Hello,

We sell kits and spares for small radio-controlled aircraft and need a digital micro servo to move their control surfaces. We expect to take 100,000 a year.

It drops into an opening of 22.3 x 11.5 mm between two bearers and is held by two 1.5 mm screws, 25.8 mm apart. There is 17 mm of room below the top of the bearers and 15 mm above, with everything fitted. With its lead it may weigh 9 g at most.

The receiver supplies 4.8 to 6 V and a pulse signal on a row of three 0.64 mm square pins at 2.54 mm pitch, in a keyed socket up to 150 mm away. We need a stall torque of 0.147 N m at 4.8 V and 0.167 N m at 6 V, and 60 degrees of travel in 0.10 s at 4.8 V. The working range is 60 degrees each way. The pushrod, a 0.7 mm wire, hooks on 10 mm from the shaft; our customers also want smaller throws to choose from.

In flight the load is mostly a third of the stall torque or less, but a surface can jam, and a few seconds of that must not ruin the servo. It works inside a closed fuselage, from -10 to +45 °C, without splashes. Hard landings do strip servos, so an owner should be able to renew the drive parts with a small screwdriver and no soldering iron.

The maker is a moulder of small plastic parts. His tools open in a straight line, with straight side slides at most, and his people assemble by hand with nothing stronger than a small bench press.

Kind regards

The designer's answer:

**Torque and speed leave one ratio**

At 10 mm from the shaft, 0.167 N m is a pull of 16.7 N. That is the pull I design for; steady work is a third of it. In the innermost hole, at 4 mm, a stall would pull with 42 N. Speed is the other half of the problem: 60 degrees in 0.10 s is 100 rpm at the output.

A brushed can motor 8 mm across, 6 mm over its flats and 10 mm long gives about 1.06 mN m stalled and 20,200 rpm free at 4.8 V. Speed allows a ratio of 20,200 / 100 = 202. If the gearing passes on 69%, torque asks for 0.147 / (0.00106 x 0.69) = 201. There is no room to trade one for the other. Tooth counts of 7:46, 11:38, 8:26 and 8:22 give 203.

A worm would hold position without current, but its sliding friction would cost torque I don't have. A fifth spur stage, at the same 91% each, would drop the output from 0.148 to 0.135 N m. Three stages would need about 8:47 each. Even if the wheel filled the opening less two 0.6 mm walls, 10.3 mm, the module would be 0.21. The last tooth would then carry 34 / (3.6 x 0.21 x 0.4) = 112 MPa, with 0.4 as form factor. Bringing that down to 66 MPa takes 6 mm of face, and so long and fine a tooth loads up at one end when the shaft tilts in its play. So I use four stages.

**Two axes for four gears**

The motor stands upright, so that its pinion meets the first wheel directly; lying down, it would need a crown gear whose depth must be set. The first and third gears spin on a 1 mm pin, 5.3 mm from the motor. The second gear spins on the output shaft, 6 mm further on, and the output gear is keyed above it. All wheels are 9.3 to 9.5 mm across, close to the 9.8 mm inside the cover.

The module grows with the load, from 0.2 to 0.4. The last mesh carries 0.167 / 0.0044 = 38 N, which is 38 / (3.6 x 0.4 x 0.4) = 66 MPa at the tooth root. Acetal yields at 65, so the last two gears are glass-filled nylon, good for about 110 when moist. So is the second, where about 47 MPa would leave acetal little for shocks. The first gear's small teeth take the same force, so up to 47 MPa by the same sum, but their profile shift makes them thicker at the root. It runs at up to 3,500 rpm, at 6 V. There I take acetal, which slides well and fills the finest teeth.

The mesh pushes on the pin with 38 / cos 25° = 42 N. Taken as a point load, 6.3 and 2.4 mm from its supports, that is 73 N mm, or 740 MPa in a 1 mm pin. It must be a hardened dowel, held at both ends.

**Sensing and bearings at the output**

A magnet and a sensor chip would not wear, but the shaft would still need a lower bearing. A carbon potentiometer under the output gives bearing and position in one bought part, with no gear play between horn and wiper. Its shaft is 1.3 mm hardened steel; I estimate 410 MPa in it at stall with the rod at 10 mm, still to be tested.

Above, a 4.1 mm journal runs in the cover's 4.2 mm bore. Mesh and pushrod together load it with about (42 x 7 + 16.7 x 14) / 10 = 53 N, or 11 MPa over 1.2 mm of length. With the rod at 4 mm it would be 88 N and 18 MPa. From room temperature to -10 °C the cover shrinks onto the hub by only about 0.007 mm more than the hub itself shrinks, so the 0.1 mm of play survives the cold. Such fits are finer than the first shots will hold, so the core pins are lapped to suit.

A push on the horn must not reach the wiper. It goes from output gear to second gear to a horseshoe on the deck, after 0.06 mm of play in all. A lug on the output gear meets ribs in the turret at 95 degrees each way.

**A case that opens at the gears**

Two half shells split lengthwise would cut every bearing bore in two. I stack three pieces instead: a middle case with a deck, a gear cover above and a bottom cover below. The owner lifts the gear cover, and motor, sensor and solder stay where they are.

The lugs belong to the gear cover, so the journal's load goes to the bearers without crossing a seam. The price is that the middle case hangs from the cover when someone pushes the horn on. One 1.2 mm screw at the sloped end and one snap tongue at the cable end share that push. Of 50 N, the tongue takes 50 x 14.65 / 19.85 = 37 N, about 41 MPa where it bears on its barb. That is close to what moist nylon stands.

Nothing tall stands over the motor, so the roof slopes down there to a ledge for the screw. The bottom cover snaps in with four hooks, each bending over 4 mm with 2.3 to 2.7% strain. All three are plain nylon, which takes that bending.

**What moulding asks**

At 100,000 a year every plastic piece of my own but the film labels and the board is injection moulded, with 0.5 degree of draft on the tall case walls. Slides form the middle case's slots and the tongue's window; the bottom cover's barbs are freed by blades that pass up under them, so it needs none. The free gears have teeth and bore in one mould half, and the output gear its teeth, journal and spline, to keep them concentric. Each gear has three pin gates sunk in the underside so that no stub rubs.

**Horn, board and lead**

The horn is a moulded cross with 0.8 mm holes at 5, 7.5 and 10 mm on the long arms and 4 and 6.5 mm on the short ones. Bending where the arm leaves its root blend is 16.7 x 6.85 / 1.92 = 60 MPa, so it is glass-filled too. Fifteen spline teeth and two equal long arms let a long arm be set in steps of 12 degrees.

The board, 16.4 x 9.2 mm, lies under motor and potentiometer, whose terminals are soldered straight into it. Four pointed pegs guide it before the legs reach their holes. The controller cuts the motor's duty to a third after two seconds of blockage, and holds it to 90% at 6 V. The flat lead's three 0.9 mm wires leave through a notch with 0.65 mm of height under two ribs, which grip the outer two by their insulation. The cable end is set back by 1.7 mm at the bottom, so the lead can turn down inside the opening.

**Assembly and repair**

Motor and potentiometer go in from below, the pin from above, then the three free gears. The output gear pushes on by hand, with some 25 N, over two crush ribs. Gear cover and screw follow, then the board with its lead, solder, bottom cover, labels, horn and horn screw. For a repair, the horn comes off, the cover screw comes out, and a fingernail lifts the tongue.

**Check against the request**

- Opening: met, 21.8 x 11.1 mm with the side label, in 22.3 x 11.5 mm.
- Mounting screws: met, 1.7 mm holes at 25.8 mm for the 1.5 mm screws.
- Room: met, 15.1 of 17 mm below the top of the bearers and 13.3 of 15 mm above, to the head of the horn screw.
- Mass: met, 7.8 g of 9 g with the lead.
- Torque: 0.148 N m at 4.8 V and 0.167 N m at 6 V by calculation; to be tested, as the 69% is an estimate.
- Speed: missed by calculation. Running free, 60 degrees take 60 / (6 x 20,200 / 203) = 0.1005 s, without the time to start. The motor needs fewer turns of thicker wire, how many to be worked out from rotor inertia and gear friction, then tested; it will draw more current, heat faster in a jam and need a duty below 90% at 6 V to spare the teeth.
- Travel: met, with stops at 95 degrees for 60 each way.
- Pushrod and throws: met, five radii from 4 to 10 mm; a stall on the inner holes, which pulls harder, is to be tested.
- Receiver: met, a keyed three-way plug for 0.64 mm pins at 2.54 mm, on a lead of about 190 mm for the 150 mm asked.
- Steady load: a third of stall leaves about 22 MPa in the worst teeth; wear to be tested.
- Jam: at room temperature the glass-filled teeth stand a stall by 110 / 66 = 1.7, the acetal ones by 65 / 47 = 1.4; heating to be tested.
- Temperature: not shown yet. The journal keeps its play at -10 °C, but acetal and nylon weaken towards +45 °C. Teeth and tongue have to be worked out with warm values, then tested; if the first gear falls short, it must be glass-filled too.
- Repair: met, without solder. The side label ends 0.3 mm below the upper seam; across it, it would have to be peeled or cut. The motor with its pinion is soldered to the board, so it is sold as a ready-soldered spare: the middle case with pin, motor, potentiometer, board, bottom cover and lead, plus an output gear with fresh crush ribs. The owner moves the three free gears, gear cover and horn across with the same screwdriver. It will cost the owner more than a motor alone.
- Maker's limits: met, with straight slides only and light press fits.

The weak spots are my own trades, and two of them stay open. There is no clutch, so a blow on the horn can still strip teeth. I expect about 3 degrees of free play at the horn, mostly from the plain bearings. That is 0.5 mm at the rod; the buyer has yet to say whether his control surfaces bear it without flutter, and less would take closer bores. The tongue has little in reserve when a horn is forced on. That push must be measured before release; if it comes near 50 N, the spline needs a lighter grip or the tongue a wider barb. Nothing is sealed.

The model that follows still has the slower motor. Release waits for the faster one.

design.py (build123d, millimetres) builds the pieces and their assembly, and ends with product, the parts list, where each made piece names the folder of its shop programs. Its other words: bodies: what moves as one, the first standing still; joins: how the copies of a body hold; joints: a tree, each at 0 in the pose drawn; stops: copies that meet at the end of a range; couples: gears, screws, belts and cables; cables: drawn only; order: each copy with the way it comes from, and how far; show: about six seconds of the product at work; stands: false if it is held, hung or bolted down; mounted: what a wall, door or bench holds; yearly: how many are made in a year; spec: the ratings, loads, sizes and flows of such a product; drives: what moves each axis; tools: tool points with their payload. Part 1 of 2:

FILE: design.py
"""Digital micro RC servo, 21.8 x 11 x 19.8, with a four-stage plastic gear train."""
from math import acos, asin, atan2, cos, degrees, hypot, pi, radians, sin, sqrt, tan

from build123d import *


# The servo's own frame: X from the cable end to the sloped end, Z up the output shaft from the underside.
LENGTH, WIDTH, HEIGHT = 21.8, 11, 19.8
CORNER, EDGE, BLEND = 0.8, 0.3, 0.2
INNER_R = 0.25
WALL, CASE_WALL = 0.6, 1.1  # of the two covers, and of the middle case
DRAFT = 0.5
SLIP = 0.05  # a side, where one case piece enters another
LEAD_IN = 0.2
LOWER_SEAM, UPPER_SEAM = 4.5, 13.6
LOWER_INSET = (UPPER_SEAM - LOWER_SEAM) * tan(radians(DRAFT))

# Gear train from the motor on, 203 to 1. The contact ratios are 1.2, and 1.1 with all play taken up; the horn has about 3 degrees of free play.
# Module, pressure angle, backlash in modules, then pinion and wheel as (teeth, profile shift, root diameter, tip diameter)
STAGES = [(0.2, 25, 0.12, (7, 0.45, 1.06, 1.9), (46, -0.45, 8.62, 9.46)),
          (0.25, 25, 0.1, (11, 0.3, 2.38, 3.38), (38, -0.78, 8.52, 9.5)),
          (0.35, 20, 0.06, (8, 0.5, 2.33, 3.78), (26, -0.35, 8.08, 9.49)),
          (0.4, 25, 0.06, (8, 0.25, 2.5, 4.15), (22, -0.25, 7.7, 9.34))]
MODULES = [stage[0] for stage in STAGES]
PINIONS, WHEELS = [stage[3] for stage in STAGES], [stage[4] for stage in STAGES]
ROOT_ROUND = 0.3  # in modules
RATIOS = [wheel[0] / pinion[0] for pinion, wheel in zip(PINIONS, WHEELS)]
OUTPUT_X, PIN_X = 5.5, 11.5
MOTOR_X = PIN_X + MODULES[0] * (PINIONS[0][0] + WHEELS[0][0]) / 2
TRAVEL = 95  # each way to the stops

# Gear cover
SLOPE_X, STEP_X, STEP_Z, LEDGE_Z = 15.9, 19.2, 17.6, 16.8
SLOPE = degrees(atan2(HEIGHT - STEP_Z, STEP_X - SLOPE_X))
TURRET_D, TURRET_Z, RIM_D, CROWN_D, CROWN_Z = 10.8, 23, 9, 6, 23.8
BOSS_D, CAP_D, CAP_Z = 6, 2.3, 24.5
CEILING_Z = TURRET_Z - WALL
LUG_Z, LUG_T, LUG_W, LUG_L, LUG_R = 15.1, 1.1, 7.8, 4, 3.3
MOUNT_PITCH, MOUNT_D = 25.8, 1.7
SCREW_X, SCREW_HOLE_D, SCREW_SEAT_D = 20.15, 1.3, 2.4
DIMPLE_D, DIMPLE_DEPTH, PIP_H = 1, 0.2, 0.15
LEDGE_DIMPLE, LUG_DIMPLE = (20.9, 4.5), (-1.8, 2.8)
RIB_ANGLE, RIB_R, RIB_Z = 22, 2.7, 21.95  # the two stop ribs in the turret
VAULT_R, VAULT_Z = (3.3, 4.35), 22.95  # the crown is hollowed round the bearing, and the stop runs in there

# Middle case
DECK_Z, DECK_T = UPPER_SEAM, 0.8
UNDER_DECK = DECK_Z - DECK_T
SPIGOT_H, SPIGOT_T, SPIGOT_GAP = 0.8, 0.7, 6.2  # the gap lets the first wheel through
RIB_T, RIB_H, GUIDE_Z = 0.8, 3.5, 5.3
LIP_H, SIDE_LIP_L, END_LIP_W = 0.6, 14, 3.6
POST_D, PAD_D = 2.4, 2.4
THRUST_R, THRUST_ANGLE = (1.9, 2.7), 240  # a push on the horn goes through output gear and second gear into this horseshoe
GRIP, PIN_GRIP = 0.08, 0.02  # interference on motor and potentiometer, and on the pin; shoulders also shut each of them in

# Snap catches: four hooks of the bottom cover in slots of the end walls, and the gear cover's tongue at the cable end
SLOT_Y, SLOT_W, SLOT_Z, SLOT_H = 3.1, 2.2, 5.8, 0.5
PRY_H, PRY_DEPTH = 0.3, 0.4  # two notches for a blade in the upper seam, above the front slots
BARB, BARB_RAMP, CATCH_PLAY = 0.32, 40, 0.05
FRONT_HOOK, REAR_HOOK = (3.6, 1.1, 0.75), (3.3, 1.4, 0.9)  # as (y, width, thickness); their catches are square
HOOK_L = 4  # free to bend, with 2.3% of strain in the front hooks and 2.7% in the rear ones
FRONT_ROOT_Z, REAR_ROOT_Z = SLOT_Z + CATCH_PLAY - HOOK_L, LOWER_SEAM + LIP_H
REAR_SLOT_Z = REAR_ROOT_Z + HOOK_L - CATCH_PLAY
TONGUE_W, TONGUE_Z, WINDOW_W, WINDOW_Z, WINDOW_H, NAIL_ROOM = 4.2, 6.6, 2.2, 8.6, 1.4, 1  # a nail or blade lifts its end
TONGUE_BARB = 0.45  # the middle case hangs on it when the horn is pushed on

# Bottom cover
SETBACK, BEVEL_X, BEVEL_Z, HEEL_R, BOTTOM_CORNER = 1.7, 4.3, 1.9, 0.9, 1.2
REST_X, REST_W, REST_Y = (7.5, 15.5), 0.6, 3.7
PILLAR_X, PILLAR_Y, PILLAR_Z, PILLAR_W = 2.65, 2, 1.6, 0.9  # two pillars and its three legs keep the potentiometer in its seat
LEAD_GAP = 0.65  # between the notch's floor and the ribs above it, which squeeze the insulation

# Gears, as heights over the underside
PINION_Z = (13.4, 14.9)
WHEEL_Z = [(13.75, 14.5), (14.7, 15.7), (15.9, 18), (18.2, 21.8)]
THRUST_PLAY, END_PLAY = 0.03, 0.1  # under each gear, and between each stack and the cover
RUNNING, JOURNAL_PLAY, SOCKET_PLAY = 0.04, 0.1, 0.02  # on the diameter; the moulds' core pins are lapped to suit
THIRD_TEETH_Z, THIRD_HUB_D = 21.9, 2.4
COLLAR_D, JOURNAL_D, JOURNAL_Z = 5, 4.1, 24.3
CORING_D, CORING_HUB_D, CORING_DEPTH = 5.6, 3.2, 2.2
GATE_R, GATE_SINK_D, GATE_SINK = 3.2, 0.9, 0.3  # three gate marks lie sunk in each wheel's underside
STOP_ANGLE, STOP_R = 30, WHEELS[3][3] / 2
# The output gear pushes onto the potentiometer's shaft by hand: two crush ribs hold flat against flat, and the shaft's end stays clear.
CRUSH, CRUSH_R, CRUSH_ANGLE, SHAFT_END_ROOM = 0.04, 0.1, 135, 0.2
SPLINE_TEETH, SPLINE_D, SPLINE_ROOT_D, SPLINE_Z, SPLINE_GRIP = 15, 4, 3.5, 26.5, 0.02

# Horn
HORN_ANGLE = 43
HORN_Z, HUB_D, ARM_Z, ARM_T, ARM_W, ARM_BLEND = 24.5, 6, 26.35, 1.2, 3.1, 1.6
LONG_SPAN, SHORT_SPAN, TIP_R = 23.5, 16.4, 1.4
LONG_HOLES, SHORT_HOLES, LINK_HOLE_D, INDEX_R = (5, 7.5, 10), (4, 6.5), 0.8, 2.8
HEAD_SEAT_D, HEAD_SEAT_DEPTH, HORN_HOLE_D = 3.3, 0.25, 1.8
HEAD_SEAT_Z = ARM_Z + ARM_T - HEAD_SEAT_DEPTH

# Thread-forming screws with cross recess, as (thread, length, head diameter, head height)
HORN_SCREW, COVER_SCREW = (1.7, 5, 3, 1.1), (1.2, 3, 2, 0.5)
PILOT, FILLED_PILOT, TIP_ROOM = 0.8, 0.85, 0.5  # pilots as parts of the thread's diameter, in plain and in filled nylon

# Motor, potentiometer and pin
MOTOR_D, MOTOR_FLATS, MOTOR_L, MOTOR_BOSS_D, MOTOR_BOSS_H = 8, 6, 10, 3, 0.3
END_CAP_L, END_BOSS_D = 0.8, 2.4  # the plastic brush cap, which is part of the motor's length
MOTOR_SHAFT_D, PINION_GRIP = 0.6, 0.01  # the shaft is knurled under the pinion
TERMINAL_Y, TERMINAL, LEG, LEG_PROUD, POINT = 2.6, (0.7, 0.2), (0.3, 0.6), 0.4, 0.1
POT_W, POT_H, POT_BUSH_D, POT_COLLAR_D, POT_SHAFT_D, POT_FLAT = 6, 3.2, 3, 2, 1.3, 1
POT_FLAT_Z, POT_TIP_Z = 19.6, 20.9
LEG_X, LEG_PITCH = 8.1, 2
PIN_D, PIN_L, PIN_Z = 1, 12, 11.7  # ISO 8734, hardened

# Control board, parts facing the bottom cover
BOARD_X, BOARD_L, BOARD_W, BOARD_T, BOARD_R = 3.2, 16.4, 9.2, 0.8, 1
MOTOR_GAP = 0.3  # air between the motor's plastic cap and the board; the steel can ends 1.1 above it
BOARD_TOP = UNDER_DECK - MOTOR_L - MOTOR_GAP
BOARD_Z = BOARD_TOP - BOARD_T
TERMINAL_HOLE_D, LEG_HOLE_D = 1, 0.9
LEAD_PAD_X, LEAD_PAD_PITCH = 5.8, 1.3
# Four columns of the middle case set the board's height; their pegs enter its notches before legs and terminals reach their holes.
PEG_X, PEG_Y, PEG_D, PEG_Z, PEG_POINT = (OUTPUT_X, MOTOR_X - (MOTOR_FLATS - GRIP + RIB_T) / 2), 4.3, 0.9, 0.75, 0.35
COLUMN_W, COLUMN_Y, NOTCH_W = 1.15, (3.3, 4.86), PEG_D + 2 * SLIP

# Labels
FILM = 0.1
SIDE_LABEL, SIDE_LABEL_AT, SIDE_LABEL_R = (17, 10.8), (11.6, 7.9), 2  # it ends below the upper seam, which the owner opens
SLOPE_LABEL, SLOPE_LABEL_R = (3.2, 9.7), 0.15

# Lead and J plug, for 0.64 square pins at 2.54 pitch
WIRE_D, PITCH = 0.9, 2.54
PLUG_L, PLUG_W, PLUG_T, PLUG_MARK_X, PLUG_MARK_D = 13.5, 8, 2.6, 3, 1.6
EAR_W, EAR_L, SHOULDER_W, SHOULDER_L = 1.6, 1.9, 0.3, 4.3
KEY_L, KEY_W, KEY_T, KEY_Z, KEY_NOSE = 8, 1.1, 0.7, 0.3, 1
CELL_W, CELL_H, MOUTH, NOSE = 1.75, 1.4, 1, 0.7
LATCH_X, LATCH_L, LATCH_W = 7, 2.2, 1.1
CONTACT_L, CONTACT_W, CONTACT_H, HEADER_PIN = 10.5, 1.45, 1.1, 0.64

TOE = (LENGTH + LUG_L, LUG_Z)
HEEL = (LENGTH - UPPER_SEAM * tan(radians(DRAFT)) - HEEL_R, HEEL_R)
STRIDE = (TOE[0] - HEEL[0], TOE[1] - HEEL[1])
LEAN = atan2(*STRIDE) - asin(HEEL_R / hypot(*STRIDE))
POSE = Plane((0, LENGTH * sin(LEAN), TOE[0] * cos(LEAN) - TOE[1] * sin(LEAN)),
             x_dir=(0, -sin(LEAN), -cos(LEAN)), z_dir=(0, -cos(LEAN), sin(LEAN))).location
PLUG_POSE = Plane((45, 63.6, 0), x_dir=(-0.7, -0.49, -0.52), z_dir=(-0.19, -0.57, 0.8)).location * Pos(-PLUG_L, -PLUG_W / 2, PLUG_T / 2)
# The middle of the flat lead, and the way from its white wire to its black one
COIL = (1, 1, 0)
LEAD_PATH = [((0.4, 5.1, 22.5), (1, 0, 0)), ((3.1, 10.2, 20), (2, 0, 1)), ((7.4, 10.8, 15.6), (2, 1, 1)), ((14.3, 8.9, 7.3), COIL),
             ((24.1, 7.2, 0.9), (1, 4, 0)), ((32.3, 7.6, 6.3), COIL), ((37.3, 12.3, 18.7), COIL), ((39.2, 21.6, 28.4), (2, 1, 0)),
             ((36.6, 34.1, 33), (2, 1, 0)), ((30.8, 44.4, 27.6), COIL), ((28.6, 48.5, 17.7), COIL), ((31.5, 48.6, 6.4), (0, 1, 0)),
             ((37.9, 48.5, 1.8), (0, 1, 0)), ((44.8, 51.5, 0.9), (-1, 1, 0)), ((49, 60, 1.1), (-3, 1, -2)), ((50.8, 70.8, 1.5), (0, 0, -1)),
             ((51.8, 80.1, 2.8), (2, 1, -3)), ((54, 79, 8.8), (3, -2, 1))]


def polar(r, angle):
    return r * cos(radians(angle)), r * sin(radians(angle))


def level(z, x=0):
    return Plane.XY.shift_origin((x, 0, 0)).offset(z)


def underside(z):
    return Plane((0, 0, z), x_dir=(1, 0, 0), z_dir=(0, 0, -1))


def case_outline(inset=0, start=0, corner=CORNER):
    """The plan of the case from x = start to the sloped end, drawn in by inset."""
    with BuildSketch() as outline:
        with Locations(((start + LENGTH) / 2, 0)):
            RectangleRounded(LENGTH - start - 2 * inset, WIDTH - 2 * inset, max(corner - inset, EDGE))
    return outline.sketch


def sector(inner, outer, middle, angle):
    ends = middle - angle / 2, middle, middle + angle / 2
    with BuildSketch() as shape:
        with BuildLine():
            ThreePointArc(*(polar(inner, a) for a in ends))
            ThreePointArc(*(polar(outer, a) for a in ends))
            for a in ends[::2]:
                Line(polar(inner, a), polar(outer, a))
        make_face()
    return shape.sketch


def involute_gear(module, pressure_angle, backlash, teeth, shift, root_d, tip_d, first_tooth):
    """Spur teeth with round roots, each thinned by half the backlash, with the first one at the given angle."""
    alpha = radians(pressure_angle)
    base, root, tip = module * teeth / 2 * cos(alpha), root_d / 2, tip_d / 2
    foot = max(base, root + ROOT_ROUND * module)

    def half(r):
        roll = acos(min(base / r, 1))
        return degrees((pi / 2 + 2 * shift * tan(alpha) - backlash / 2) / teeth + tan(alpha) - alpha - tan(roll) + roll)

    start, end = (sqrt(r * r - base * base) for r in (foot, tip))
    flank, step = [hypot(base, start + (end - start) * part) for part in (0, 0.35, 0.6, 0.8, 1)], 360 / teeth
    edges = []
    for a in (first_tooth + k * step for k in range(teeth)):
        edges += [Edge.make_spline([Vector(polar(r, a - half(r))) for r in flank]),
                  Edge.make_three_point_arc(polar(tip, a - half(tip)), polar(tip, a), polar(tip, a + half(tip))),
                  Edge.make_spline([Vector(polar(r, a + half(r))) for r in flank[::-1]]),
                  Edge.make_three_point_arc(polar(foot, a + half(foot)), polar(root, a + step / 2), polar(foot, a + step - half(foot)))]
    with BuildSketch() as gear:
        make_face(edges)
    return gear.sketch


def pinion_teeth(stage, toward):
    """A tooth points toward the wheel."""
    return involute_gear(*STAGES[stage][:3], *PINIONS[stage], toward)


def wheel_teeth(stage, toward):
    """A gap points toward the pinion."""
    return involute_gear(*STAGES[stage][:3], *WHEELS[stage], toward + 180 / WHEELS[stage][0])


def spline_teeth(grow=0):
    step = 360 / SPLINE_TEETH
    tooth = [(SPLINE_ROOT_D, -0.42), (SPLINE_D, -0.14), (SPLINE_D, 0.14), (SPLINE_ROOT_D, 0.42)]
    with BuildSketch() as spline:
        Polygon(*(polar(d / 2 + grow, (k + part) * step) for k in range(SPLINE_TEETH) for d, part in tooth), align=None)
    return spline.sketch


def flatted(d, flat_x):
    """The section of a shaft with one flat, or of the bore that takes it."""
    with BuildSketch() as shaft:
        Circle(d / 2)
        with Locations((flat_x, 0)):
            Rectangle(d, 2 * d, align=(Align.MIN, Align.CENTER), mode=Mode.SUBTRACT)
    return shaft.sketch


def rims(part, z, d):
    """The circular edges of diameter d at height z."""
    return [e for e in part.edges().filter_by(GeomType.CIRCLE) if abs(e.center().Z - z) < 1e-4 and abs(2 * e.radius - d) < 1e-3]


UP = (Align.CENTER, Align.CENTER, Align.MIN)
DOWN = (Align.CENTER, Align.CENTER, Align.MAX)
GATES = [polar(GATE_R, 60 + 120 * k) for k in range(3)]
POT_FLAT_X = POT_FLAT - POT_SHAFT_D / 2


def roof_edges(part, z):
    """The edges along which the side and end walls meet the roof, slope and ledge, which lie at z or above."""
    upper = [e for e in part.edges() if e.bounding_box().min.Z > z - 0.01]
    return [e for e in upper if abs(e.center().Y) > WIDTH / 2 - 2 * CORNER or abs(e.center().X - LENGTH / 2) > LENGTH / 2 - CORNER]


def gear_room():
    """The hollow of the gear cover."""
    inner_drop = WALL * tan(radians(SLOPE / 2))
    with BuildPart() as room:
        with BuildSketch(level(UPPER_SEAM)):
            add(case_outline(WALL))
        extrude(amount=HEIGHT - WALL - UPPER_SEAM, taper=DRAFT)
        with BuildSketch(Plane.XZ):
            Polygon((SLOPE_X - inner_drop, HEIGHT - WALL), (STEP_X - WALL, STEP_Z - inner_drop), (STEP_X - WALL, LEDGE_Z - WALL),
                    (LENGTH, LEDGE_Z - WALL), (LENGTH, HEIGHT), (SLOPE_X - inner_drop, HEIGHT), align=None)
        extrude(amount=WIDTH, both=True, mode=Mode.SUBTRACT)
        fillet(roof_edges(room, LEDGE_Z - WALL), INNER_R)
        for x, d in ((OUTPUT_X, TURRET_D), (PIN_X, BOSS_D)):
            with BuildPart() as dome:
                with BuildSketch(level(HEIGHT - 2 * WALL, x)):
                    Circle(d / 2 - WALL)
                extrude(amount=CEILING_Z - HEIGHT + 2 * WALL, taper=DRAFT)
                fillet(dome.edges().group_by(Axis.Z)[-1], INNER_R)
        with BuildSketch(Plane.XZ.shift_origin((OUTPUT_X, 0, 0))):
            Polygon((RIB_R, CEILING_Z), (VAULT_R[1], CEILING_Z), (VAULT_R[0], VAULT_Z), (RIB_R, VAULT_Z), align=None)
        revolve(axis=Axis((OUTPUT_X, 0, 0), (0, 0, 1)))
        with Locations((SCREW_X, 0, UPPER_SEAM)):
            Cylinder(POST_D / 2 + SLIP, LEDGE_Z - WALL - UPPER_SEAM, align=UP)
    return room.part


def turret_blends():
    """The coves in which turret and boss meet the roof; they run out at its rounded edges."""
    with BuildPart() as blends:
        for x, d in ((OUTPUT_X, TURRET_D), (PIN_X, BOSS_D)):
            r = d / 2 - (WALL + BLEND) * tan(radians(DRAFT)) - SLIP / 10
            with BuildSketch(Plane.XZ.shift_origin((x, 0, HEIGHT))):
                with Locations((r + BLEND, BLEND)):
                    Rectangle(2 * BLEND, 2 * BLEND, align=Align.MAX)
                    Circle(BLEND, mode=Mode.SUBTRACT)
            revolve(axis=Axis((x, 0, 0), (0, 0, 1)))
        with BuildSketch(level(HEIGHT - WALL)):
            add(case_outline(EDGE + SLIP))
        extrude(amount=2 * WALL, mode=Mode.INTERSECT)
    return blends.part


def make_gear_cover():
    with BuildPart() as turret:
        with BuildSketch(level(HEIGHT - WALL, OUTPUT_X)):
            Circle(TURRET_D / 2)
        extrude(amount=TURRET_Z - HEIGHT + WALL, taper=DRAFT)
        with BuildSketch(level(HEIGHT - WALL, PIN_X)):
            Circle(BOSS_D / 2)
        extrude(amount=TURRET_Z - HEIGHT + WALL, taper=DRAFT)
        fillet(turret.edges().group_by(Axis.Z)[-1], EDGE)
        with Locations((OUTPUT_X, 0, TURRET_Z)):
            Cone(RIM_D / 2, CROWN_D / 2, CROWN_Z - TURRET_Z, align=UP)
        with Locations((PIN_X, 0, TURRET_Z)):
            Cylinder(CAP_D / 2, CAP_Z - TURRET_Z, align=UP)
        fillet(rims(turret, CAP_Z, CAP_D), LEAD_IN)
    with BuildPart() as lugs:
        with BuildSketch(level(LUG_Z, LENGTH / 2)):
            RectangleRounded(LENGTH + 2 * LUG_L, LUG_W, LUG_R)
        extrude(amount=LUG_T)
        fillet(lugs.edges().group_by(Axis.Z)[-1], LEAD_IN)
    with BuildPart() as cover:
        with BuildSketch(level(LUG_Z)):
            add(case_outline())
        extrude(amount=HEIGHT - LUG_Z, taper=DRAFT)
        with BuildSketch(Plane.XZ):
            Polygon((SLOPE_X, HEIGHT), (STEP_X, STEP_Z), (STEP_X, LEDGE_Z), (LENGTH, LEDGE_Z), (LENGTH, HEIGHT), align=None)
        extrude(amount=WIDTH, both=True, mode=Mode.SUBTRACT)
        fillet(roof_edges(cover, LEDGE_Z), EDGE)
        with BuildSketch(level(UPPER_SEAM)):
            add(case_outline())
        extrude(amount=LUG_Z - UPPER_SEAM)
        add([turret.part, lugs.part, turret_blends()])
        for end, way in ((0, 1), (LENGTH, -1)):
            with BuildSketch(Plane.XZ), Locations((end + way * (SLIP / 2 - BLEND), LUG_Z + LUG_T + BLEND)):
                Rectangle(2 * BLEND, 2 * BLEND, align=(Align.MIN if way > 0 else Align.MAX, Align.MAX))
                Circle(BLEND, mode=Mode.SUBTRACT)
            extrude(amount=LUG_W / 2 - LEAD_IN - SLIP, both=True)
        add(gear_room(), mode=Mode.SUBTRACT)
        stop = 180 - TRAVEL - STOP_ANGLE / 2 - RIB_ANGLE / 2
        with BuildSketch(level(RIB_Z, OUTPUT_X)):
            add([sector(RIB_R, (TURRET_D - WALL) / 2, side * stop, RIB_ANGLE) for side in (-1, 1)])
        extrude(amount=CEILING_Z - RIB_Z)
        with BuildSketch(level(CEILING_Z, OUTPUT_X)):
            add([sector(RIB_R, VAULT_R[1], side * stop, RIB_ANGLE) for side in (-1, 1)])
        extrude(amount=VAULT_Z - CEILING_Z)
        with Locations((OUTPUT_X, 0, CEILING_Z)):
            Cylinder((JOURNAL_D + JOURNAL_PLAY) / 2, CROWN_Z - CEILING_Z, align=UP, mode=Mode.SUBTRACT)
        with Locations((PIN_X, 0, CEILING_Z)):
            Cylinder((PIN_D + SOCKET_PLAY) / 2, CAP_Z - WALL - CEILING_Z, align=UP, mode=Mode.SUBTRACT)
        chamfer(rims(cover, CEILING_Z, JOURNAL_D + JOURNAL_PLAY) + rims(cover, CEILING_Z, PIN_D + SOCKET_PLAY), LEAD_IN)
        with Locations(level(LUG_Z, LENGTH / 2)), GridLocations(MOUNT_PITCH, 0, 2, 1):
            Cylinder(MOUNT_D / 2, LUG_T, align=UP, mode=Mode.SUBTRACT)
        with Locations((SCREW_X, 0, LEDGE_Z)):
            Cylinder(SCREW_HOLE_D / 2, WALL, align=DOWN, mode=Mode.SUBTRACT)
            Cylinder(SCREW_SEAT_D / 2, HEIGHT - LEDGE_Z, align=UP, mode=Mode.SUBTRACT)
        with Locations(*((LEDGE_DIMPLE[0], side * LEDGE_DIMPLE[1], LEDGE_Z) for side in (-1, 1)), (*LUG_DIMPLE, LUG_Z + LUG_T)):
            Cylinder(DIMPLE_D / 2, DIMPLE_DEPTH, align=DOWN, mode=Mode.SUBTRACT)
            with Locations((0, 0, -DIMPLE_DEPTH)):
                Cone(DIMPLE_D / 3, DIMPLE_D / 6, PIP_H, align=UP)
        with BuildSketch(underside(UPPER_SEAM)):
            Rectangle(WALL, TONGUE_W, align=(Align.MIN, Align.CENTER))
        extrude(amount=UPPER_SEAM - TONGUE_Z, taper=DRAFT)
        chamfer(cover.edges().group_by(Axis.Z)[0].sort_by(Axis.X)[-1], LEAD_IN)
        with Locations((0, 0, WINDOW_Z)):
            Box(3 * WALL, WINDOW_W, WINDOW_H, align=UP, mode=Mode.SUBTRACT)
    return cover.part


def motor_room():
    """The hollow of the middle case."""
    with BuildPart() as room:
        with BuildSketch(level(LOWER_SEAM)):
            add(case_outline(LOWER_INSET + CASE_WALL))
        extrude(amount=UNDER_DECK - LOWER_SEAM, taper=DRAFT)
        fillet(room.edges().group_by(Axis.Z)[-1], INNER_R)
    return room.part


def make_middle_case():
    rib_z, pad_z = UNDER_DECK - RIB_H, WHEEL_Z[0][0] - THRUST_PLAY
    with BuildPart() as spigot:
        with BuildSketch(level(DECK_Z)):
            add(case_outline(WALL + SLIP))
        extrude(amount=SPIGOT_H)
        chamfer(spigot.edges().group_by(Axis.Z)[-1], LEAD_IN)
        with BuildSketch(level(DECK_Z)):
            add(case_outline(WALL + SLIP + SPIGOT_T))
            with Locations((PIN_X, 0)):
                Rectangle(SPIGOT_GAP, WIDTH)
        extrude(amount=SPIGOT_H, mode=Mode.SUBTRACT)
    with BuildPart() as ribs:
        pot, motor, flats = (POT_W - GRIP) / 2, (MOTOR_D - GRIP) / 2, (MOTOR_FLATS - GRIP) / 2
        with BuildSketch(level(rib_z)):
            with Locations((OUTPUT_X + pot + RIB_T / 2, 0), (MOTOR_X - flats - RIB_T / 2, 0)):
                Rectangle(RIB_T, WIDTH - WALL)
            with Locations((OUTPUT_X, 0)):
                Rectangle(LENGTH - WALL - OUTPUT_X, RIB_T, align=(Align.MIN, Align.CENTER))
            with Locations((OUTPUT_X, 0), (MOTOR_X, 0)):
                Rectangle(RIB_T, WIDTH - WALL)
            with Locations((OUTPUT_X, 0)):
                Rectangle(2 * pot, 2 * pot, mode=Mode.SUBTRACT)
            with Locations((MOTOR_X, 0)):
                Rectangle(2 * flats, 2 * motor, mode=Mode.SUBTRACT)
            with Locations((PIN_X, 0)):
                Circle(PAD_D / 2)
                Rectangle(MOTOR_X - flats - PIN_X, PAD_D, align=(Align.MIN, Align.CENTER))
        extrude(amount=RIB_H)
        # Below their grip, the partitions and the motor's ribs run on with draft and lead motor and potentiometer in.
        side_rib, front_rib = (WIDTH - WALL) / 2 - motor, LENGTH - WALL / 2 - MOTOR_X - flats
        guides = [(OUTPUT_X + pot + RIB_T / 2, 0, RIB_T, WIDTH - WALL), (MOTOR_X - flats - RIB_T / 2, 0, RIB_T, WIDTH - WALL),
                  (MOTOR_X + flats + front_rib / 2, 0, front_rib, RIB_T),
                  *((x, side * (WIDTH - WALL - reach) / 2, RIB_T, reach) for side in (-1, 1)
                    for x, reach in ((MOTOR_X, side_rib), (OUTPUT_X, side_rib + motor - pot)))]
        for x, y, length, width in guides:
            with BuildSketch(underside(rib_z)), Locations((x, y)):
                Rectangle(length, width)
            extrude(amount=rib_z - GUIDE_Z, taper=DRAFT)
        # Two long ribs on the end wall seat the potentiometer above and clamp the lead below.
        for side in (-1, 1):
            with BuildSketch(underside(UNDER_DECK)):
                with Locations((OUTPUT_X - pot, side * WIRE_D)):
                    Rectangle(OUTPUT_X - pot - EDGE, RIB_T, align=(Align.MAX, Align.CENTER))
            extrude(amount=UNDER_DECK - LOWER_SEAM, taper=DRAFT)
    with BuildPart() as columns:
        for x in PEG_X:
            with BuildSketch(underside(UNDER_DECK)), Locations((x, 0)), GridLocations(0, sum(COLUMN_Y), 1, 2):
                Rectangle(COLUMN_W, COLUMN_Y[1] - COLUMN_Y[0])
            extrude(amount=UNDER_DECK - BOARD_TOP, taper=DRAFT)
            with Locations((x, 0, PEG_Z + PEG_POINT)), GridLocations(0, 2 * PEG_Y, 1, 2):
                Cylinder(PEG_D / 2, BOARD_TOP - PEG_Z - PEG_POINT, align=UP)
                Cone(PEG_D / 4, PEG_D / 2, PEG_POINT, align=DOWN)
    with BuildPart() as lips:
        with BuildSketch(level(LOWER_SEAM - LIP_H)):
            add(case_outline(LOWER_INSET + WALL + SLIP))
        extrude(amount=LIP_H)
        chamfer(lips.edges().group_by(Axis.Z)[0], LEAD_IN)
        with BuildSketch(level(LOWER_SEAM - LIP_H)):
            with Locations((PIN_X, 0)):
                Rectangle(SIDE_LIP_L, WIDTH)
                Rectangle(LENGTH, END_LIP_W, align=(Align.MIN, Align.CENTER))
            add(case_outline(LOWER_INSET + CASE_WALL), mode=Mode.SUBTRACT)
        extrude(amount=LIP_H, mode=Mode.INTERSECT)
    with BuildPart() as case:
        with BuildSketch(level(LOWER_SEAM)):
            add(case_outline(LOWER_INSET))
        extrude(amount=UPPER_SEAM - LOWER_SEAM, taper=-DRAFT)
        with Locations((SCREW_X, 0, UPPER_SEAM)):
            Cylinder(POST_D / 2, LEDGE_Z - WALL - UPPER_SEAM, align=UP)
        chamfer(rims(case, LEDGE_Z - WALL, POST_D), LEAD_IN / 2)
        add(motor_room(), mode=Mode.SUBTRACT)
        add([spigot.part, ribs.part, columns.part, lips.part])
        # The gear cover's tongue lies flush in a recess, over one barb.
        floor, catch = WALL + SLIP / 2, WINDOW_Z + CATCH_PLAY
        with Locations((floor, 0, UPPER_SEAM)):
            Box(2 * WALL, TONGUE_W + 2 * SLIP, UPPER_SEAM - TONGUE_Z + NAIL_ROOM, align=(Align.MAX, Align.CENTER, Align.MAX), mode=Mode.SUBTRACT)
        with BuildSketch(Plane.XZ):
            crest = WALL - SLIP - TONGUE_BARB
            Polygon((crest, catch), (floor, catch), (floor, WINDOW_Z + WINDOW_H - CATCH_PLAY), (crest, catch + LEAD_IN), align=None)
        extrude(amount=WINDOW_W / 2 - 2 * SLIP, both=True)
        with BuildSketch(level(DECK_Z, OUTPUT_X)):
            add(sector(*THRUST_R, 180, THRUST_ANGLE))
        extrude(amount=WHEEL_Z[1][0] - THRUST_PLAY - DECK_Z)
        with Locations((PIN_X, 0, DECK_Z)):
            Cylinder(PAD_D / 2, pad_z - DECK_Z, align=UP)
        with Locations((PIN_X, 0, PIN_Z)):
            Cylinder((PIN_D - PIN_GRIP) / 2, HEIGHT, align=UP, mode=Mode.SUBTRACT)
        with Locations((SCREW_X, 0, LEDGE_Z - COVER_SCREW[1] - TIP_ROOM)):
            Cylinder(PILOT * COVER_SCREW[0] / 2, HEIGHT, align=UP, mode=Mode.SUBTRACT)
        for x, d in ((OUTPUT_X, POT_BUSH_D), (MOTOR_X, MOTOR_BOSS_D)):
            with Locations((x, 0, UNDER_DECK)):
                Cylinder((d - GRIP / 2) / 2, DECK_T, align=UP, mode=Mode.SUBTRACT)
        chamfer(rims(case, pad_z, PIN_D - PIN_GRIP) + rims(case, UNDER_DECK, POT_BUSH_D - GRIP / 2), LEAD_IN)
        with Locations((LENGTH, 0, SLOT_Z)), GridLocations(0, 2 * SLOT_Y, 1, 2):
            Box(2 * (CASE_WALL + EDGE), SLOT_W, SLOT_H, align=UP, mode=Mode.SUBTRACT)
        with Locations((0, 0, REAR_SLOT_Z)), GridLocations(0, 2 * REAR_HOOK[0], 1, 2):
            Box(2 * (CASE_WALL + EDGE), REAR_HOOK[1] + 2 * SLIP, SLOT_H, align=UP, mode=Mode.SUBTRACT)
        with Locations((LENGTH, 0, UPPER_SEAM)), GridLocations(0, 2 * SLOT_Y, 1, 2):
            Box(2 * PRY_DEPTH, SLOT_W, PRY_H, align=DOWN, mode=Mode.SUBTRACT)
    return case.part


# The bottom cover's hooks: end of the case, way inward, height of the root, sill of the slot, y, width and thickness
HOOKS = [(0, 1, REAR_ROOT_Z, REAR_SLOT_Z, *REAR_HOOK), (LENGTH, -1, FRONT_ROOT_Z, SLOT_Z, *FRONT_HOOK)]


def wall_face(z):
    """How far the middle case's inner face lies from the end of the case at height z."""
    return LOWER_INSET + CASE_WALL + (z - LOWER_SEAM) * tan(radians(DRAFT))


def hook_reliefs():
    """The room under each barb, open to the underside; at the front it parts the hook from the end wall and leaves a window in the floor"""
    with BuildPart() as reliefs:
        for end, way, _, sill, y, width, _ in HOOKS:
            outer, inner = LOWER_INSET + WALL, wall_face(sill) + SLIP / 2
            with BuildSketch(underside(sill + CATCH_PLAY)), Locations((end + way * (outer + inner) / 2, 0)), GridLocations(0, 2 * y, 1, 2):
                Rectangle(inner - outer, width)
            extrude(amount=sill + CATCH_PLAY, taper=-DRAFT)
    return reliefs.part


def make_bottom_cover():
    bevel = atan2(BEVEL_Z, BEVEL_X - SETBACK)

    def tub(wall):
        with BuildPart() as shape:
            inset = LOWER_INSET + (LOWER_SEAM - wall) * tan(radians(DRAFT)) + wall
            with BuildSketch(level(wall)):
                add(case_outline(inset, SETBACK, BOTTOM_CORNER))
            extrude(amount=LOWER_SEAM - wall + LIP_H * bool(wall), taper=-DRAFT)
            foot = BEVEL_X + wall * tan(bevel / 2)
            with BuildSketch(Plane.XZ):
                Polygon((0, wall), (foot, wall), (0, wall + foot * tan(bevel)), align=None)
            extrude(amount=WIDTH, both=True, mode=Mode.SUBTRACT)
            fillet([e for e in shape.edges() if e.bounding_box().max.Z < BEVEL_Z + wall + 0.01], INNER_R if wall else HEEL_R)
        return shape.part

    with BuildPart() as hooks:
        for end, way, root, sill, y, width, thickness in HOOKS:
            face, catch, top = wall_face(sill), sill + CATCH_PLAY, sill + SLOT_H + LEAD_IN
            with BuildPart():
                outer, inner = face - BARB - SLIP, face + thickness + SLIP
                with BuildSketch(level(root, end + way * (outer + inner) / 2)), GridLocations(0, 2 * y, 1, 2):
                    Rectangle(inner - outer, width)
                extrude(amount=top - root, taper=DRAFT)
                with BuildSketch(Plane.XZ):
                    tip, land = face - BARB, catch + SLIP
                    ramp = [(tip, land), (tip + (top - land) * tan(radians(BARB_RAMP)), top), (outer - SLIP, top), (outer - SLIP, land)]
                    Polygon(*((end + way * x, z) for x, z in ramp[::way]), align=None)
                extrude(amount=WIDTH, both=True, mode=Mode.SUBTRACT)
    with BuildPart() as bottom:
        add(tub(0))
        with BuildSketch(level(LOWER_SEAM)):
            add(case_outline(LOWER_INSET + CASE_WALL + SLIP))
            Rectangle(2 * (SETBACK + LOWER_INSET + WALL), WIDTH, mode=Mode.INTERSECT)
        extrude(amount=LIP_H)
        add(tub(WALL), mode=Mode.SUBTRACT)
        # Each front hook stands on a foot, which ties it to the end wall and the side wall.
        y, width, thickness = FRONT_HOOK
        inner, outer = wall_face(SLOT_Z) + thickness + 2 * SLIP, WALL - SLIP
        near, far = y - width / 2 - WALL, WIDTH / 2 - WALL
        with BuildSketch(level(WALL, LENGTH - (inner + outer) / 2)), GridLocations(0, near + far, 1, 2):
            Rectangle(inner - outer, far - near)
        extrude(amount=FRONT_ROOT_Z - WALL, taper=DRAFT)
        add(hooks.part)
        add(hook_reliefs(), mode=Mode.SUBTRACT)
        reach = WIDTH / 2 - WALL + SLIP - REST_Y
        with Locations(*((x, 0, WALL / 2) for x in REST_X)), GridLocations(0, 2 * REST_Y + reach, 1, 2):
            Box(REST_W, reach, BOARD_Z - WALL / 2, align=UP)
        with Locations((0, 0, LOWER_SEAM - LEAD_GAP)):
            Box(2 * BOARD_X, 3 * WIRE_D + 2 * SLIP, HEIGHT, align=UP, mode=Mode.SUBTRACT)
        with BuildSketch(level(PILLAR_Z, PILLAR_X)), GridLocations(0, 2 * PILLAR_Y, 1, 2):
            Rectangle(PILLAR_W, PILLAR_W)
        extrude(amount=UNDER_DECK - POT_H - PILLAR_Z, taper=DRAFT)
    return bottom.part


def make_motor_pinion():
    with BuildPart() as pinion:
        extrude(pinion_teeth(0, 180), amount=PINION_Z[1] - PINION_Z[0])
        Cylinder((MOTOR_SHAFT_D - PINION_GRIP) / 2, PINION_Z[1] - PINION_Z[0], align=UP, mode=Mode.SUBTRACT)
        chamfer(rims(pinion, 0, MOTOR_SHAFT_D - PINION_GRIP), MOTOR_SHAFT_D / 10)
    return pinion.part


def compound_gear(stage, toward, teeth_top, shaft):
    """The wheel of one stage under the pinion of the next, free on its shaft; toward: where its driver and its driven wheel lie."""
    low, high = WHEEL_Z[stage]
    with BuildPart() as gear:
        extrude(wheel_teeth(stage, toward[0]), amount=high - low)
        extrude(pinion_teeth(stage + 1, toward[1]), amount=teeth_top - low)
        Cylinder((shaft + RUNNING) / 2, teeth_top - low, align=UP, mode=Mode.SUBTRACT)
        chamfer(rims(gear, 0, shaft + RUNNING), LEAD_IN / 2)
        with Locations(*GATES):
            Cylinder(GATE_SINK_D / 2, GATE_SINK, align=UP, mode=Mode.SUBTRACT)
    return gear.part


def make_first_gear():
    return compound_gear(0, (0, 180), WHEEL_Z[2][0] - THRUST_PLAY, PIN_D)


def make_second_gear():
    return compound_gear(1, (0, 0), WHEEL_Z[3][0] - THRUST_PLAY, POT_SHAFT_D)


def make_third_gear():
    low = WHEEL_Z[2][0]
    with BuildPart() as gear:
        add(compound_gear(2, (180, 180), THIRD_TEETH_Z, PIN_D))
        with BuildSketch(level(THIRD_TEETH_Z - low)):
            Circle(THIRD_HUB_D / 2)
            Circle((PIN_D + RUNNING) / 2, mode=Mode.SUBTRACT)
        extrude(amount=CEILING_Z - END_PLAY - THIRD_TEETH_Z)
    return gear.part


def make_output_gear():
    low, high = WHEEL_Z[3]
    collar, vault = CEILING_Z - END_PLAY - low, VAULT_Z - END_PLAY - low
    with BuildPart() as gear:
        Cylinder(COLLAR_D / 2, collar, align=UP)
        Cylinder(JOURNAL_D / 2, JOURNAL_Z - low, align=UP)
        chamfer(rims(gear, JOURNAL_Z - low, JOURNAL_D), (JOURNAL_D - SPLINE_D) / 4)
        with BuildSketch(level(JOURNAL_Z - low)):
            add(spline_teeth(), rotation=HORN_ANGLE)
        extrude(amount=SPLINE_Z - JOURNAL_Z)
        with BuildSketch(Plane.XZ), Locations((SPLINE_D / 2, SPLINE_Z - low)):
            Polygon((-2 * LEAD_IN, SLIP), (SLIP, -2 * LEAD_IN), (SLIP, SLIP), align=None)
        revolve(axis=Axis.Z, mode=Mode.SUBTRACT)
        extrude(wheel_teeth(3, 0), amount=high - low)
        with BuildSketch(Plane.XZ.rotated((0, 0, 180 - STOP_ANGLE / 2))):
            Polygon((JOURNAL_D / 2, 0), (STOP_R, 0), (STOP_R, collar - END_PLAY), (VAULT_R[1], collar), (VAULT_R[0], vault),
                    (RIB_R + END_PLAY, vault), (RIB_R + END_PLAY, collar), (JOURNAL_D / 2, collar), align=None)
        revolve(axis=Axis.Z, revolution_arc=STOP_ANGLE)
        with BuildSketch():
            Circle(CORING_D / 2)
            Circle(CORING_HUB_D / 2, mode=Mode.SUBTRACT)
        extrude(amount=CORING_DEPTH, taper=2, mode=Mode.SUBTRACT)
        with Locations(*GATES):
            Cylinder(GATE_SINK_D / 2, GATE_SINK, align=UP, mode=Mode.SUBTRACT)
        Cylinder((POT_SHAFT_D + SOCKET_PLAY) / 2, POT_FLAT_Z + SHAFT_END_ROOM - low, align=UP, mode=Mode.SUBTRACT)
        with BuildSketch():
            add(flatted(POT_SHAFT_D + SOCKET_PLAY, POT_FLAT_X))
            with Locations(*(polar(POT_SHAFT_D / 2 - CRUSH + CRUSH_R, side * CRUSH_ANGLE) for side in (-1, 1))):
                Circle(CRUSH_R, mode=Mode.SUBTRACT)
        extrude(amount=POT_TIP_Z + SHAFT_END_ROOM - low, mode=Mode.SUBTRACT)
        pilot, depth = FILLED_PILOT * HORN_SCREW[0] / 2, SPLINE_Z - HEAD_SEAT_Z + HORN_SCREW[1] + TIP_ROOM
        with Locations((0, 0, SPLINE_Z - low)):
            Cone(pilot - depth * tan(radians(DRAFT)), pilot, depth, align=DOWN, mode=Mode.SUBTRACT)
        chamfer(rims(gear, SPLINE_Z - low, 2 * pilot) + rims(gear, 0, POT_SHAFT_D + SOCKET_PLAY), LEAD_IN)
    return gear.part


def make_horn():
    top = ARM_Z + ARM_T - HORN_Z
    with BuildPart() as horn:
        with BuildSketch(level(ARM_Z - HORN_Z)) as arms:
            RectangleRounded(LONG_SPAN, ARM_W, TIP_R)
            RectangleRounded(ARM_W, SHORT_SPAN, TIP_R)
            fillet(arms.vertices().sort_by_distance((0, 0, 0))[:4], ARM_BLEND)
        extrude(amount=ARM_T)
        fillet(horn.faces().sort_by(Axis.Z)[-1].edges(), LEAD_IN)
        Cylinder(HUB_D / 2, ARM_Z - HORN_Z, align=UP)
        fillet(rims(horn, 0, HUB_D), LEAD_IN)
        with Locations(*((side * r, 0) for r in LONG_HOLES for side in (-1, 1)), *((0, side * r) for r in SHORT_HOLES for side in (-1, 1))):
            Cylinder(LINK_HOLE_D / 2, top, align=UP, mode=Mode.SUBTRACT)
        extrude(spline_teeth(-SPLINE_GRIP / 2), amount=SPLINE_Z - HORN_Z, mode=Mode.SUBTRACT)
        Cone(SPLINE_D / 2 + SLIP, SPLINE_ROOT_D / 2 - SLIP, 2 * LEAD_IN, align=UP, mode=Mode.SUBTRACT)
        Cylinder(HORN_HOLE_D / 2, top, align=UP, mode=Mode.SUBTRACT)
        with Locations((0, 0, top)):
            Cylinder(HEAD_SEAT_D / 2, HEAD_SEAT_DEPTH, align=DOWN, mode=Mode.SUBTRACT)
        with Locations((INDEX_R, 0, top)):
            Cylinder(LINK_HOLE_D / 2, DIMPLE_DEPTH, align=DOWN, mode=Mode.SUBTRACT)
    return horn.part


def cross_screw(d, length, head_d, head_h):
    with BuildPart() as screw:
        Cylinder(head_d / 2, head_h, align=UP)
        fillet(rims(screw, head_h, head_d), 0.6 * head_h)
        Cylinder(d / 2, length, align=DOWN)
        chamfer(rims(screw, -length, d), d / 4)
        for turn in (0, 90):
            with BuildSketch(Plane.XZ.rotated((0, 0, turn))):
                Polygon((-0.34 * head_d, head_h), (-0.1 * d, -0.1 * d), (0.1 * d, -0.1 * d), (0.34 * head_d, head_h), align=None)
            extrude(amount=0.08 * head_d, both=True, mode=Mode.SUBTRACT)
    return screw.part


def make_horn_screw():
    return cross_screw(*HORN_SCREW)


def make_cover_screw():
    return cross_screw(*COVER_SCREW)


def make_gear_pin():
    with BuildPart() as pin:
        Cylinder(PIN_D / 2, PIN_L, align=UP)
        chamfer(pin.edges().filter_by(GeomType.CIRCLE), PIN_D / 10)
    return pin.part


def solder_leg(section, top):
    """A flat leg that hangs from the height top through the board, and ends in a point."""
    with BuildPart() as leg:
        Box(*section, top - BOARD_Z, align=DOWN)
        with BuildSketch(level(BOARD_Z - top)):
            Rectangle(*section)
        with BuildSketch(level(BOARD_Z - top - LEG_PROUD)):
            Rectangle(POINT, POINT)
        loft()
    return leg.part


def motor_outline():
    with BuildSketch() as outline:
        Circle(MOTOR_D / 2)
        Rectangle(MOTOR_FLATS, MOTOR_D + 1, mode=Mode.INTERSECT)
    return outline.sketch


def make_motor_can():
    """Origin in the front face."""
    with BuildPart() as can:
        extrude(motor_outline(), amount=END_CAP_L - MOTOR_L)
        chamfer(can.edges().group_by(Axis.Z)[-1], LEAD_IN)
        Cylinder(MOTOR_BOSS_D / 2, MOTOR_BOSS_H, align=UP)
        with Locations((0, 0, -0.8)):
            Cylinder(MOTOR_FLATS / 2 - 0.3, MOTOR_L, align=DOWN, mode=Mode.SUBTRACT)
        with Locations((0, 0, MOTOR_BOSS_H)):
            Cylinder(MOTOR_SHAFT_D / 2 + 0.02, MOTOR_L, align=DOWN, mode=Mode.SUBTRACT)
    return can.part


def make_motor_end_cap():
    """Origin in the rear face. It insulates the two terminals from the can, and the can from the board; its bearing boss backs the motor."""
    terminal = solder_leg(TERMINAL, UNDER_DECK - MOTOR_L)
    with BuildPart() as cap:
        extrude(motor_outline(), amount=END_CAP_L)
        Cylinder(END_BOSS_D / 2, MOTOR_GAP - SLIP, align=DOWN)
        with GridLocations(0, 2 * TERMINAL_Y, 1, 2):
            add(terminal)
        with Locations((0, 0, END_CAP_L)):
            Cylinder(MOTOR_SHAFT_D / 2 + 0.02, END_CAP_L - 0.3, align=DOWN, mode=Mode.SUBTRACT)
    return cap.part


def make_motor_rotor():
    with BuildPart() as rotor:
        with Locations((0, 0, PINION_Z[1] - UNDER_DECK)):
            Cylinder(MOTOR_SHAFT_D / 2, PINION_Z[1] - UNDER_DECK + MOTOR_L - 0.35, align=DOWN)
        chamfer(rotor.faces().sort_by(Axis.Z)[-1].edges(), MOTOR_SHAFT_D / 10)
        with BuildSketch(level(-1.6)):
            Circle(MOTOR_FLATS / 2 - 0.45)
            with PolarLocations(MOTOR_FLATS / 2 - 0.8, 3):
                Rectangle(1.6, 0.6, mode=Mode.SUBTRACT)
        extrude(amount=-(MOTOR_L - 5))
        with Locations((0, 0, -0.85)):
            Cylinder(0.9, MOTOR_L - END_CAP_L - 0.9, align=DOWN)
    return rotor.part


def make_potentiometer():
    """Origin in the face that bears under the deck; three legs reach through the board."""
    leg = solder_leg(LEG, UNDER_DECK - POT_H)
    with BuildPart() as pot:
        with BuildSketch():
            RectangleRounded(POT_W, POT_W, 1)
        extrude(amount=-POT_H)
        chamfer(pot.edges().group_by(Axis.Z)[-1], LEAD_IN)
        Cylinder(POT_BUSH_D / 2, DECK_T, align=UP)
        with Locations(level(-POT_H, LEG_X - OUTPUT_X)), GridLocations(0, LEG_PITCH, 1, 3):
            add(leg)
        Cylinder(POT_COLLAR_D / 2 + 0.02, 3 * POT_H, mode=Mode.SUBTRACT)
        with Locations((0, 0, -0.8)):
            Cylinder(POT_W / 2 - 0.8, POT_H - 1.8, align=DOWN, mode=Mode.SUBTRACT)
    return pot.part


def make_potentiometer_shaft():
    """With its wiper carrier and the retaining clip at its lower end."""
    collar, flat = WHEEL_Z[1][0] - 2 * END_PLAY - UNDER_DECK, POT_FLAT_Z - UNDER_DECK
    with BuildPart() as shaft:
        with Locations((0, 0, collar)):
            Cylinder(POT_COLLAR_D / 2, collar + POT_H + 0.6, align=DOWN)
        Cylinder(POT_SHAFT_D / 2, flat, align=UP)
        extrude(flatted(POT_SHAFT_D, POT_FLAT_X), amount=POT_TIP_Z - UNDER_DECK)
        chamfer(shaft.faces().sort_by(Axis.Z)[-1].edges(), LEAD_IN)
        with Locations((0, 0, -0.84)):
            Cylinder(POT_W / 2 - 1, POT_H - 2, align=DOWN)
        with Locations((0, 0, -POT_H - 0.04)):
            Cylinder(POT_BUSH_D / 2, 0.3, align=DOWN)
    return shaft.part

def make_board():
    """Its own Z and Y are the servo's turned over, so that the parts face the bottom cover."""
    with BuildPart() as board:
        with BuildSketch():
            with Locations((BOARD_X + BOARD_L / 2, 0)):
                RectangleRounded(BOARD_L, BOARD_W, BOARD_R)
            with Locations((MOTOR_X, 0)), GridLocations(0, 2 * TERMINAL_Y, 1, 2):
                Circle(TERMINAL_HOLE_D / 2, mode=Mode.SUBTRACT)
            with Locations((LEG_X, 0)), GridLocations(0, LEG_PITCH, 1, 3):
                Circle(LEG_HOLE_D / 2, mode=Mode.SUBTRACT)
            with Locations(*((x, side * BOARD_W / 2) for x in PEG_X for side in (-1, 1))):
                SlotCenterToCenter(BOARD_W - 2 * PEG_Y, NOTCH_W, rotation=90, mode=Mode.SUBTRACT)
        extrude(amount=BOARD_T)
    return board.part


def label(size, radius):
    with BuildPart() as film:
        with BuildSketch():
            RectangleRounded(*size, radius)
        extrude(amount=FILM)
    return film.part


def make_side_label():
    return label(SIDE_LABEL, SIDE_LABEL_R)


def make_slope_label():
    return label(SLOPE_LABEL, SLOPE_LABEL_R)


def plug_cells():
    with BuildPart() as cells:
        with BuildSketch(Plane.YZ), GridLocations(PITCH, 0, 3, 1):
            Rectangle(CELL_W, CELL_H)
        extrude(amount=PLUG_L - NOSE, taper=DRAFT)
    return cells.part


def make_plug_housing():
    """X runs from the wire end to the nose; key and grip ear are on the signal side, -Y."""
    with BuildPart() as plug:
        Box(PLUG_L, PLUG_W, PLUG_T, align=(Align.MIN, Align.CENTER, Align.CENTER))
        Box(EAR_L, PLUG_W / 2 + EAR_W, PLUG_T, align=(Align.MIN, Align.MAX, Align.CENTER))
        Box(SHOULDER_L, PLUG_W / 2 + SHOULDER_W, PLUG_T, align=(Align.MIN, Align.MIN, Align.CENTER))
        with Locations((PLUG_L, -PLUG_W / 2, KEY_Z)):
            Box(KEY_L, KEY_W, KEY_T, align=(Align.MAX, Align.MAX, Align.MIN))
        chamfer(plug.edges().filter_by(Axis.Z).group_by(Axis.X)[-1].sort_by(Axis.Y)[0], KEY_NOSE)
        with Locations((PLUG_MARK_X, 0, PLUG_T / 2)):
            Cylinder(PLUG_MARK_D / 2, DIMPLE_DEPTH / 2, align=DOWN, mode=Mode.SUBTRACT)
        add(plug_cells(), mode=Mode.SUBTRACT)
        with BuildSketch(Plane.YZ.offset(PLUG_L)), GridLocations(PITCH, 0, 3, 1):
            Rectangle(MOUTH + 2 * LEAD_IN, MOUTH + 2 * LEAD_IN)
        extrude(amount=-NOSE, taper=22, mode=Mode.SUBTRACT)
        with Locations((LATCH_X, 0, 0)), GridLocations(0, PITCH, 1, 3):
            Box(LATCH_L, LATCH_W, PLUG_T, align=(Align.MIN, Align.CENTER, Align.MAX), mode=Mode.SUBTRACT)
    return plug.part


def make_socket_contact():
    """Crimp barrel, box socket and the lance that latches in the housing's window."""
    front = PLUG_L - NOSE - END_PLAY
    with BuildPart() as contact:
        with Locations((front, 0, 0)):
            Box(CONTACT_L, CONTACT_W, CONTACT_H, align=(Align.MAX, Align.CENTER, Align.CENTER))
            Box(CONTACT_L / 2, HEADER_PIN, HEADER_PIN, align=(Align.MAX, Align.CENTER, Align.CENTER), mode=Mode.SUBTRACT)
        with BuildSketch(Plane.YZ.offset(front - CONTACT_L)):
            Circle(WIRE_D / 2)
        extrude(amount=CONTACT_L / 3, mode=Mode.SUBTRACT)
        with BuildSketch(Plane.XZ):
            Polygon((LATCH_X + END_PLAY, -CONTACT_H / 2), (LATCH_X + END_PLAY, -CELL_H / 2 - BARB), (LATCH_X + LATCH_L - END_PLAY, -CONTACT_H / 2), align=None)
        extrude(amount=LATCH_W / 2 - LEAD_IN, both=True)
    return contact.part


def point(x, y, z, frame=POSE):
    return list((frame * Pos(x, y, z)).position)


def way(x, y, z, frame=POSE):
    return list(Vector(point(x, y, z, frame)) - frame.position)


def lead_wire(side, colour):
    """One wire of the flat lead, from its pad on the board to its contact in the plug; side -1 is signal, 0 plus, 1 ground."""
    notch = (SETBACK + LOWER_INSET + WALL / 2, side * WIRE_D, LOWER_SEAM - LEAD_GAP / 2)
    through = [["case", point(*p), way(-1, 0, 0)] for p in ((LEAD_PAD_X, side * LEAD_PAD_PITCH, BOARD_TOP + WIRE_D / 2), notch)]
    spine = [Vector(p) for p in (point(notch[0], 0, notch[2]), *(p for p, _ in LEAD_PATH), point(0, 0, 0, PLUG_POSE))]
    for before, here, after, (_, across) in zip(spine, spine[1:], spine[2:], LEAD_PATH):
        along = ((after - here).normalized() + (here - before).normalized()).normalized()
        across = (Vector(across) - along * along.dot(Vector(across))).normalized()
        through.append(["case", list(here + across * side * WIRE_D), list(along)])
    for x in (0, PLUG_L - NOSE - CONTACT_L + PITCH):
        through.append(["case", point(x, side * PITCH, 0, PLUG_POSE), way(1, 0, 0, PLUG_POSE)])
    return {"d": WIRE_D, "finish": colour, "through": through}


if __name__ == "__main__":
    contact = make_socket_contact()
    side_face = WIDTH / 2 - (UPPER_SEAM - SIDE_LABEL_AT[1]) * tan(radians(DRAFT))
    assembly = Compound(children=[
        POSE * make_middle_case(),  # Middle case-1
        POSE * make_gear_cover(),  # Gear cover-1
        POSE * make_bottom_cover(),  # Bottom cover-1
        POSE * Pos(MOTOR_X, 0, UNDER_DECK) * make_motor_can(),  # Motor can-1
        POSE * Pos(MOTOR_X, 0, UNDER_DECK - MOTOR_L) * make_motor_end_cap(),  # Motor end cap-1
        POSE * Pos(MOTOR_X, 0, UNDER_DECK) * make_motor_rotor(),  # Motor rotor-1
        POSE * Pos(MOTOR_X, 0, PINION_Z[0]) * make_motor_pinion(),  # Motor pinion-1
        POSE * Pos(PIN_X, 0, PIN_Z) * make_gear_pin(),  # Gear pin-1
        POSE * Pos(PIN_X, 0, WHEEL_Z[0][0]) * make_first_gear(),  # First gear-1
        POSE * Pos(OUTPUT_X, 0, WHEEL_Z[1][0]) * make_second_gear(),  # Second gear-1
        POSE * Pos(PIN_X, 0, WHEEL_Z[2][0]) * make_third_gear(),  # Third gear-1
        POSE * Pos(OUTPUT_X, 0, WHEEL_Z[3][0]) * make_output_gear(),  # Output gear-1
        POSE * Pos(OUTPUT_X, 0, UNDER_DECK) * make_potentiometer(),  # Potentiometer-1
        POSE * Pos(OUTPUT_X, 0, UNDER_DECK) * make_potentiometer_shaft(),  # Potentiometer shaft-1
        POSE * Pos(0, 0, BOARD_TOP) * Rot(180, 0, 0) * make_board(),  # Board-1
        POSE * Pos(OUTPUT_X, 0, HORN_Z) * Rot(0, 0, HORN_ANGLE) * make_horn(),  # Horn-1
        POSE * Pos(OUTPUT_X, 0, HEAD_SEAT_Z) * Rot(0, 0, 30) * make_horn_screw(),  # Horn screw-1
        POSE * Pos(SCREW_X, 0, LEDGE_Z) * make_cover_screw(),  # Cover screw-1
        POSE * Pos(SIDE_LABEL_AT[0], side_face, SIDE_LABEL_AT[1]) * Rot(-90 - DRAFT, 0, 0) * make_side_label(),  # Side label-1
        POSE * Pos((SLOPE_X + STEP_X) / 2, 0, (HEIGHT + STEP_Z) / 2) * Rot(0, SLOPE, 0) * make_slope_label(),  # Slope label-1
        PLUG_POSE * make_plug_housing(),  # Plug housing-1
        *[PLUG_POSE * Pos(0, side * PITCH, 0) * contact for side in (-1, 0, 1)],  # Socket contact
    ])

SHAFT, UNDER = way(0, 0, 1), way(0, 0, -1)
OUTER_HOLE = point(LONG_HOLES[-1], 0, ARM_Z + ARM_T / 2, POSE * Pos(OUTPUT_X, 0, 0) * Rot(0, 0, HORN_ANGLE))
MOTOR = f"brushed DC motor {MOTOR_D} x {MOTOR_FLATS} x {MOTOR_L}, 6 V, 0.7 A stalled, with plastic end cap and brass pinion"
POT = "potentiometer 5 kohm, carbon, flatted shaft of hardened steel"


def moulded(folder, material, finish):
    return {"folder": folder, "material": material, "finish": finish}


def tapping_screw(size, grams):
    d, length = size[:2]
    return {"bought": f"thread-forming screw {d} x {length}, pan head, cross recess", "material": "steel", "finish": "blackened steel", "grams": grams,
            "threads": [{"male": True, "d": d, "pitch": -round(0.35 * d, 1), "from": [0, 0, 0], "to": [0, 0, -length]}]}


def spindle(name, x, z):
    return {"name": name, "type": "hinge", "on": "case", "moves": name, "at": point(x, 0, z), "axis": SHAFT}


product = {
    "name": "Digital micro RC servo",
    "yearly": 100000,
    "pieces": {
        "Middle case": moulded("middle_case", "PA6", "black plastic"),
        "Gear cover": moulded("gear_cover", "PA6", "black plastic"),
        "Bottom cover": moulded("bottom_cover", "PA6", "black plastic"),
        "First gear": moulded("first_gear", "acetal (POM)", "white plastic"),
        "Second gear": moulded("second_gear", "PA6-GF30", "white plastic"),
        "Third gear": moulded("third_gear", "PA6-GF30", "white plastic"),
        "Output gear": moulded("output_gear", "PA6-GF30", "white plastic"),
        "Horn": moulded("horn", "PA6-GF30", "white plastic"),
        "Plug housing": moulded("plug_housing", "PA6", "black plastic"),
        "Board": {"folder": "board", "material": "FR4", "finish": "green plastic"},
        "Side label": {"folder": "side_label", "material": "PET", "finish": "white plastic"},
        "Slope label": {"folder": "slope_label", "material": "PET", "finish": "#2a2a2e plastic"},
        "Motor can": {"bought": MOTOR, "material": "steel", "finish": "zinc steel", "grams": 1.5},
        "Motor end cap": {"bought": MOTOR, "material": "PBT-GF30", "finish": "white plastic", "grams": 0.1},
        "Motor rotor": {"bought": MOTOR, "material": "steel", "finish": "copper", "grams": 0.8},
        "Motor pinion": {"bought": MOTOR, "material": "brass C360", "finish": "brass", "grams": 0.02},
        "Potentiometer": {"bought": POT, "material": "PBT-GF30", "finish": "green plastic", "grams": 0.25},
        "Potentiometer shaft": {"bought": POT, "material": "stainless steel 420", "finish": "stainless steel", "grams": 0.25},
        "Gear pin": {"bought": f"hardened and ground dowel pin ISO 8734, {PIN_D} x {PIN_L}", "material": "bearing steel 100Cr6", "finish": "steel"},
        "Horn screw": tapping_screw(HORN_SCREW, 0.12),
        "Cover screw": tapping_screw(COVER_SCREW, 0.03),
        "Socket contact": {"bought": "crimp socket contact for 0.64 square pins, 3 A", "material": "phosphor bronze", "finish": "brass", "grams": 0.06},
    },
    "bodies": {
        "case": ["Middle case-1"],
        "output": ["Output gear-1", "Potentiometer shaft-1", "Horn-1", "Horn screw-1"],
        "third gear": ["Third gear-1"],
        "second gear": ["Second gear-1"],
        "first gear": ["First gear-1"],
        "motor": ["Motor rotor-1", "Motor pinion-1"],
    },
    "joins": [
        ["Motor can-1", "Middle case-1", "press"],
        ["Potentiometer-1", "Middle case-1", "press"],
        ["Gear pin-1", "Middle case-1", "press"],
        ["Motor pinion-1", "Motor rotor-1", "press"],
        ["Output gear-1", "Potentiometer shaft-1", "press"],  # on the crush ribs only, with some 25 N
        ["Horn-1", "Output gear-1", "press"],  # pushed on by hand
        ["Board-1", "Motor end cap-1", "solder"],
        ["Board-1", "Potentiometer-1", "solder"],
        ["Bottom cover-1", "Middle case-1", "snap"],
        ["Gear cover-1", "Middle case-1", "snap"],
        ["Side label-1", "Middle case-1", "glue"],  # it also sticks to the bottom cover, across the lower seam
        ["Slope label-1", "Gear cover-1", "glue"],
        *[[f"Socket contact-{k}", "Plug housing-1", "snap"] for k in (1, 2, 3)],  # each is crimped to its wire first
    ],
    "joints": [
        {**spindle("output", OUTPUT_X, CROWN_Z), "range": [-TRAVEL, TRAVEL]},
        spindle("third gear", PIN_X, WHEEL_Z[2][1]),
        spindle("second gear", OUTPUT_X, WHEEL_Z[1][1]),
        spindle("first gear", PIN_X, WHEEL_Z[0][1]),
        spindle("motor", MOTOR_X, UNDER_DECK),
    ],
    "stops": [{"joint": "output", "at": side * TRAVEL, "between": ["Output gear-1", "Gear cover-1"]} for side in (-1, 1)],
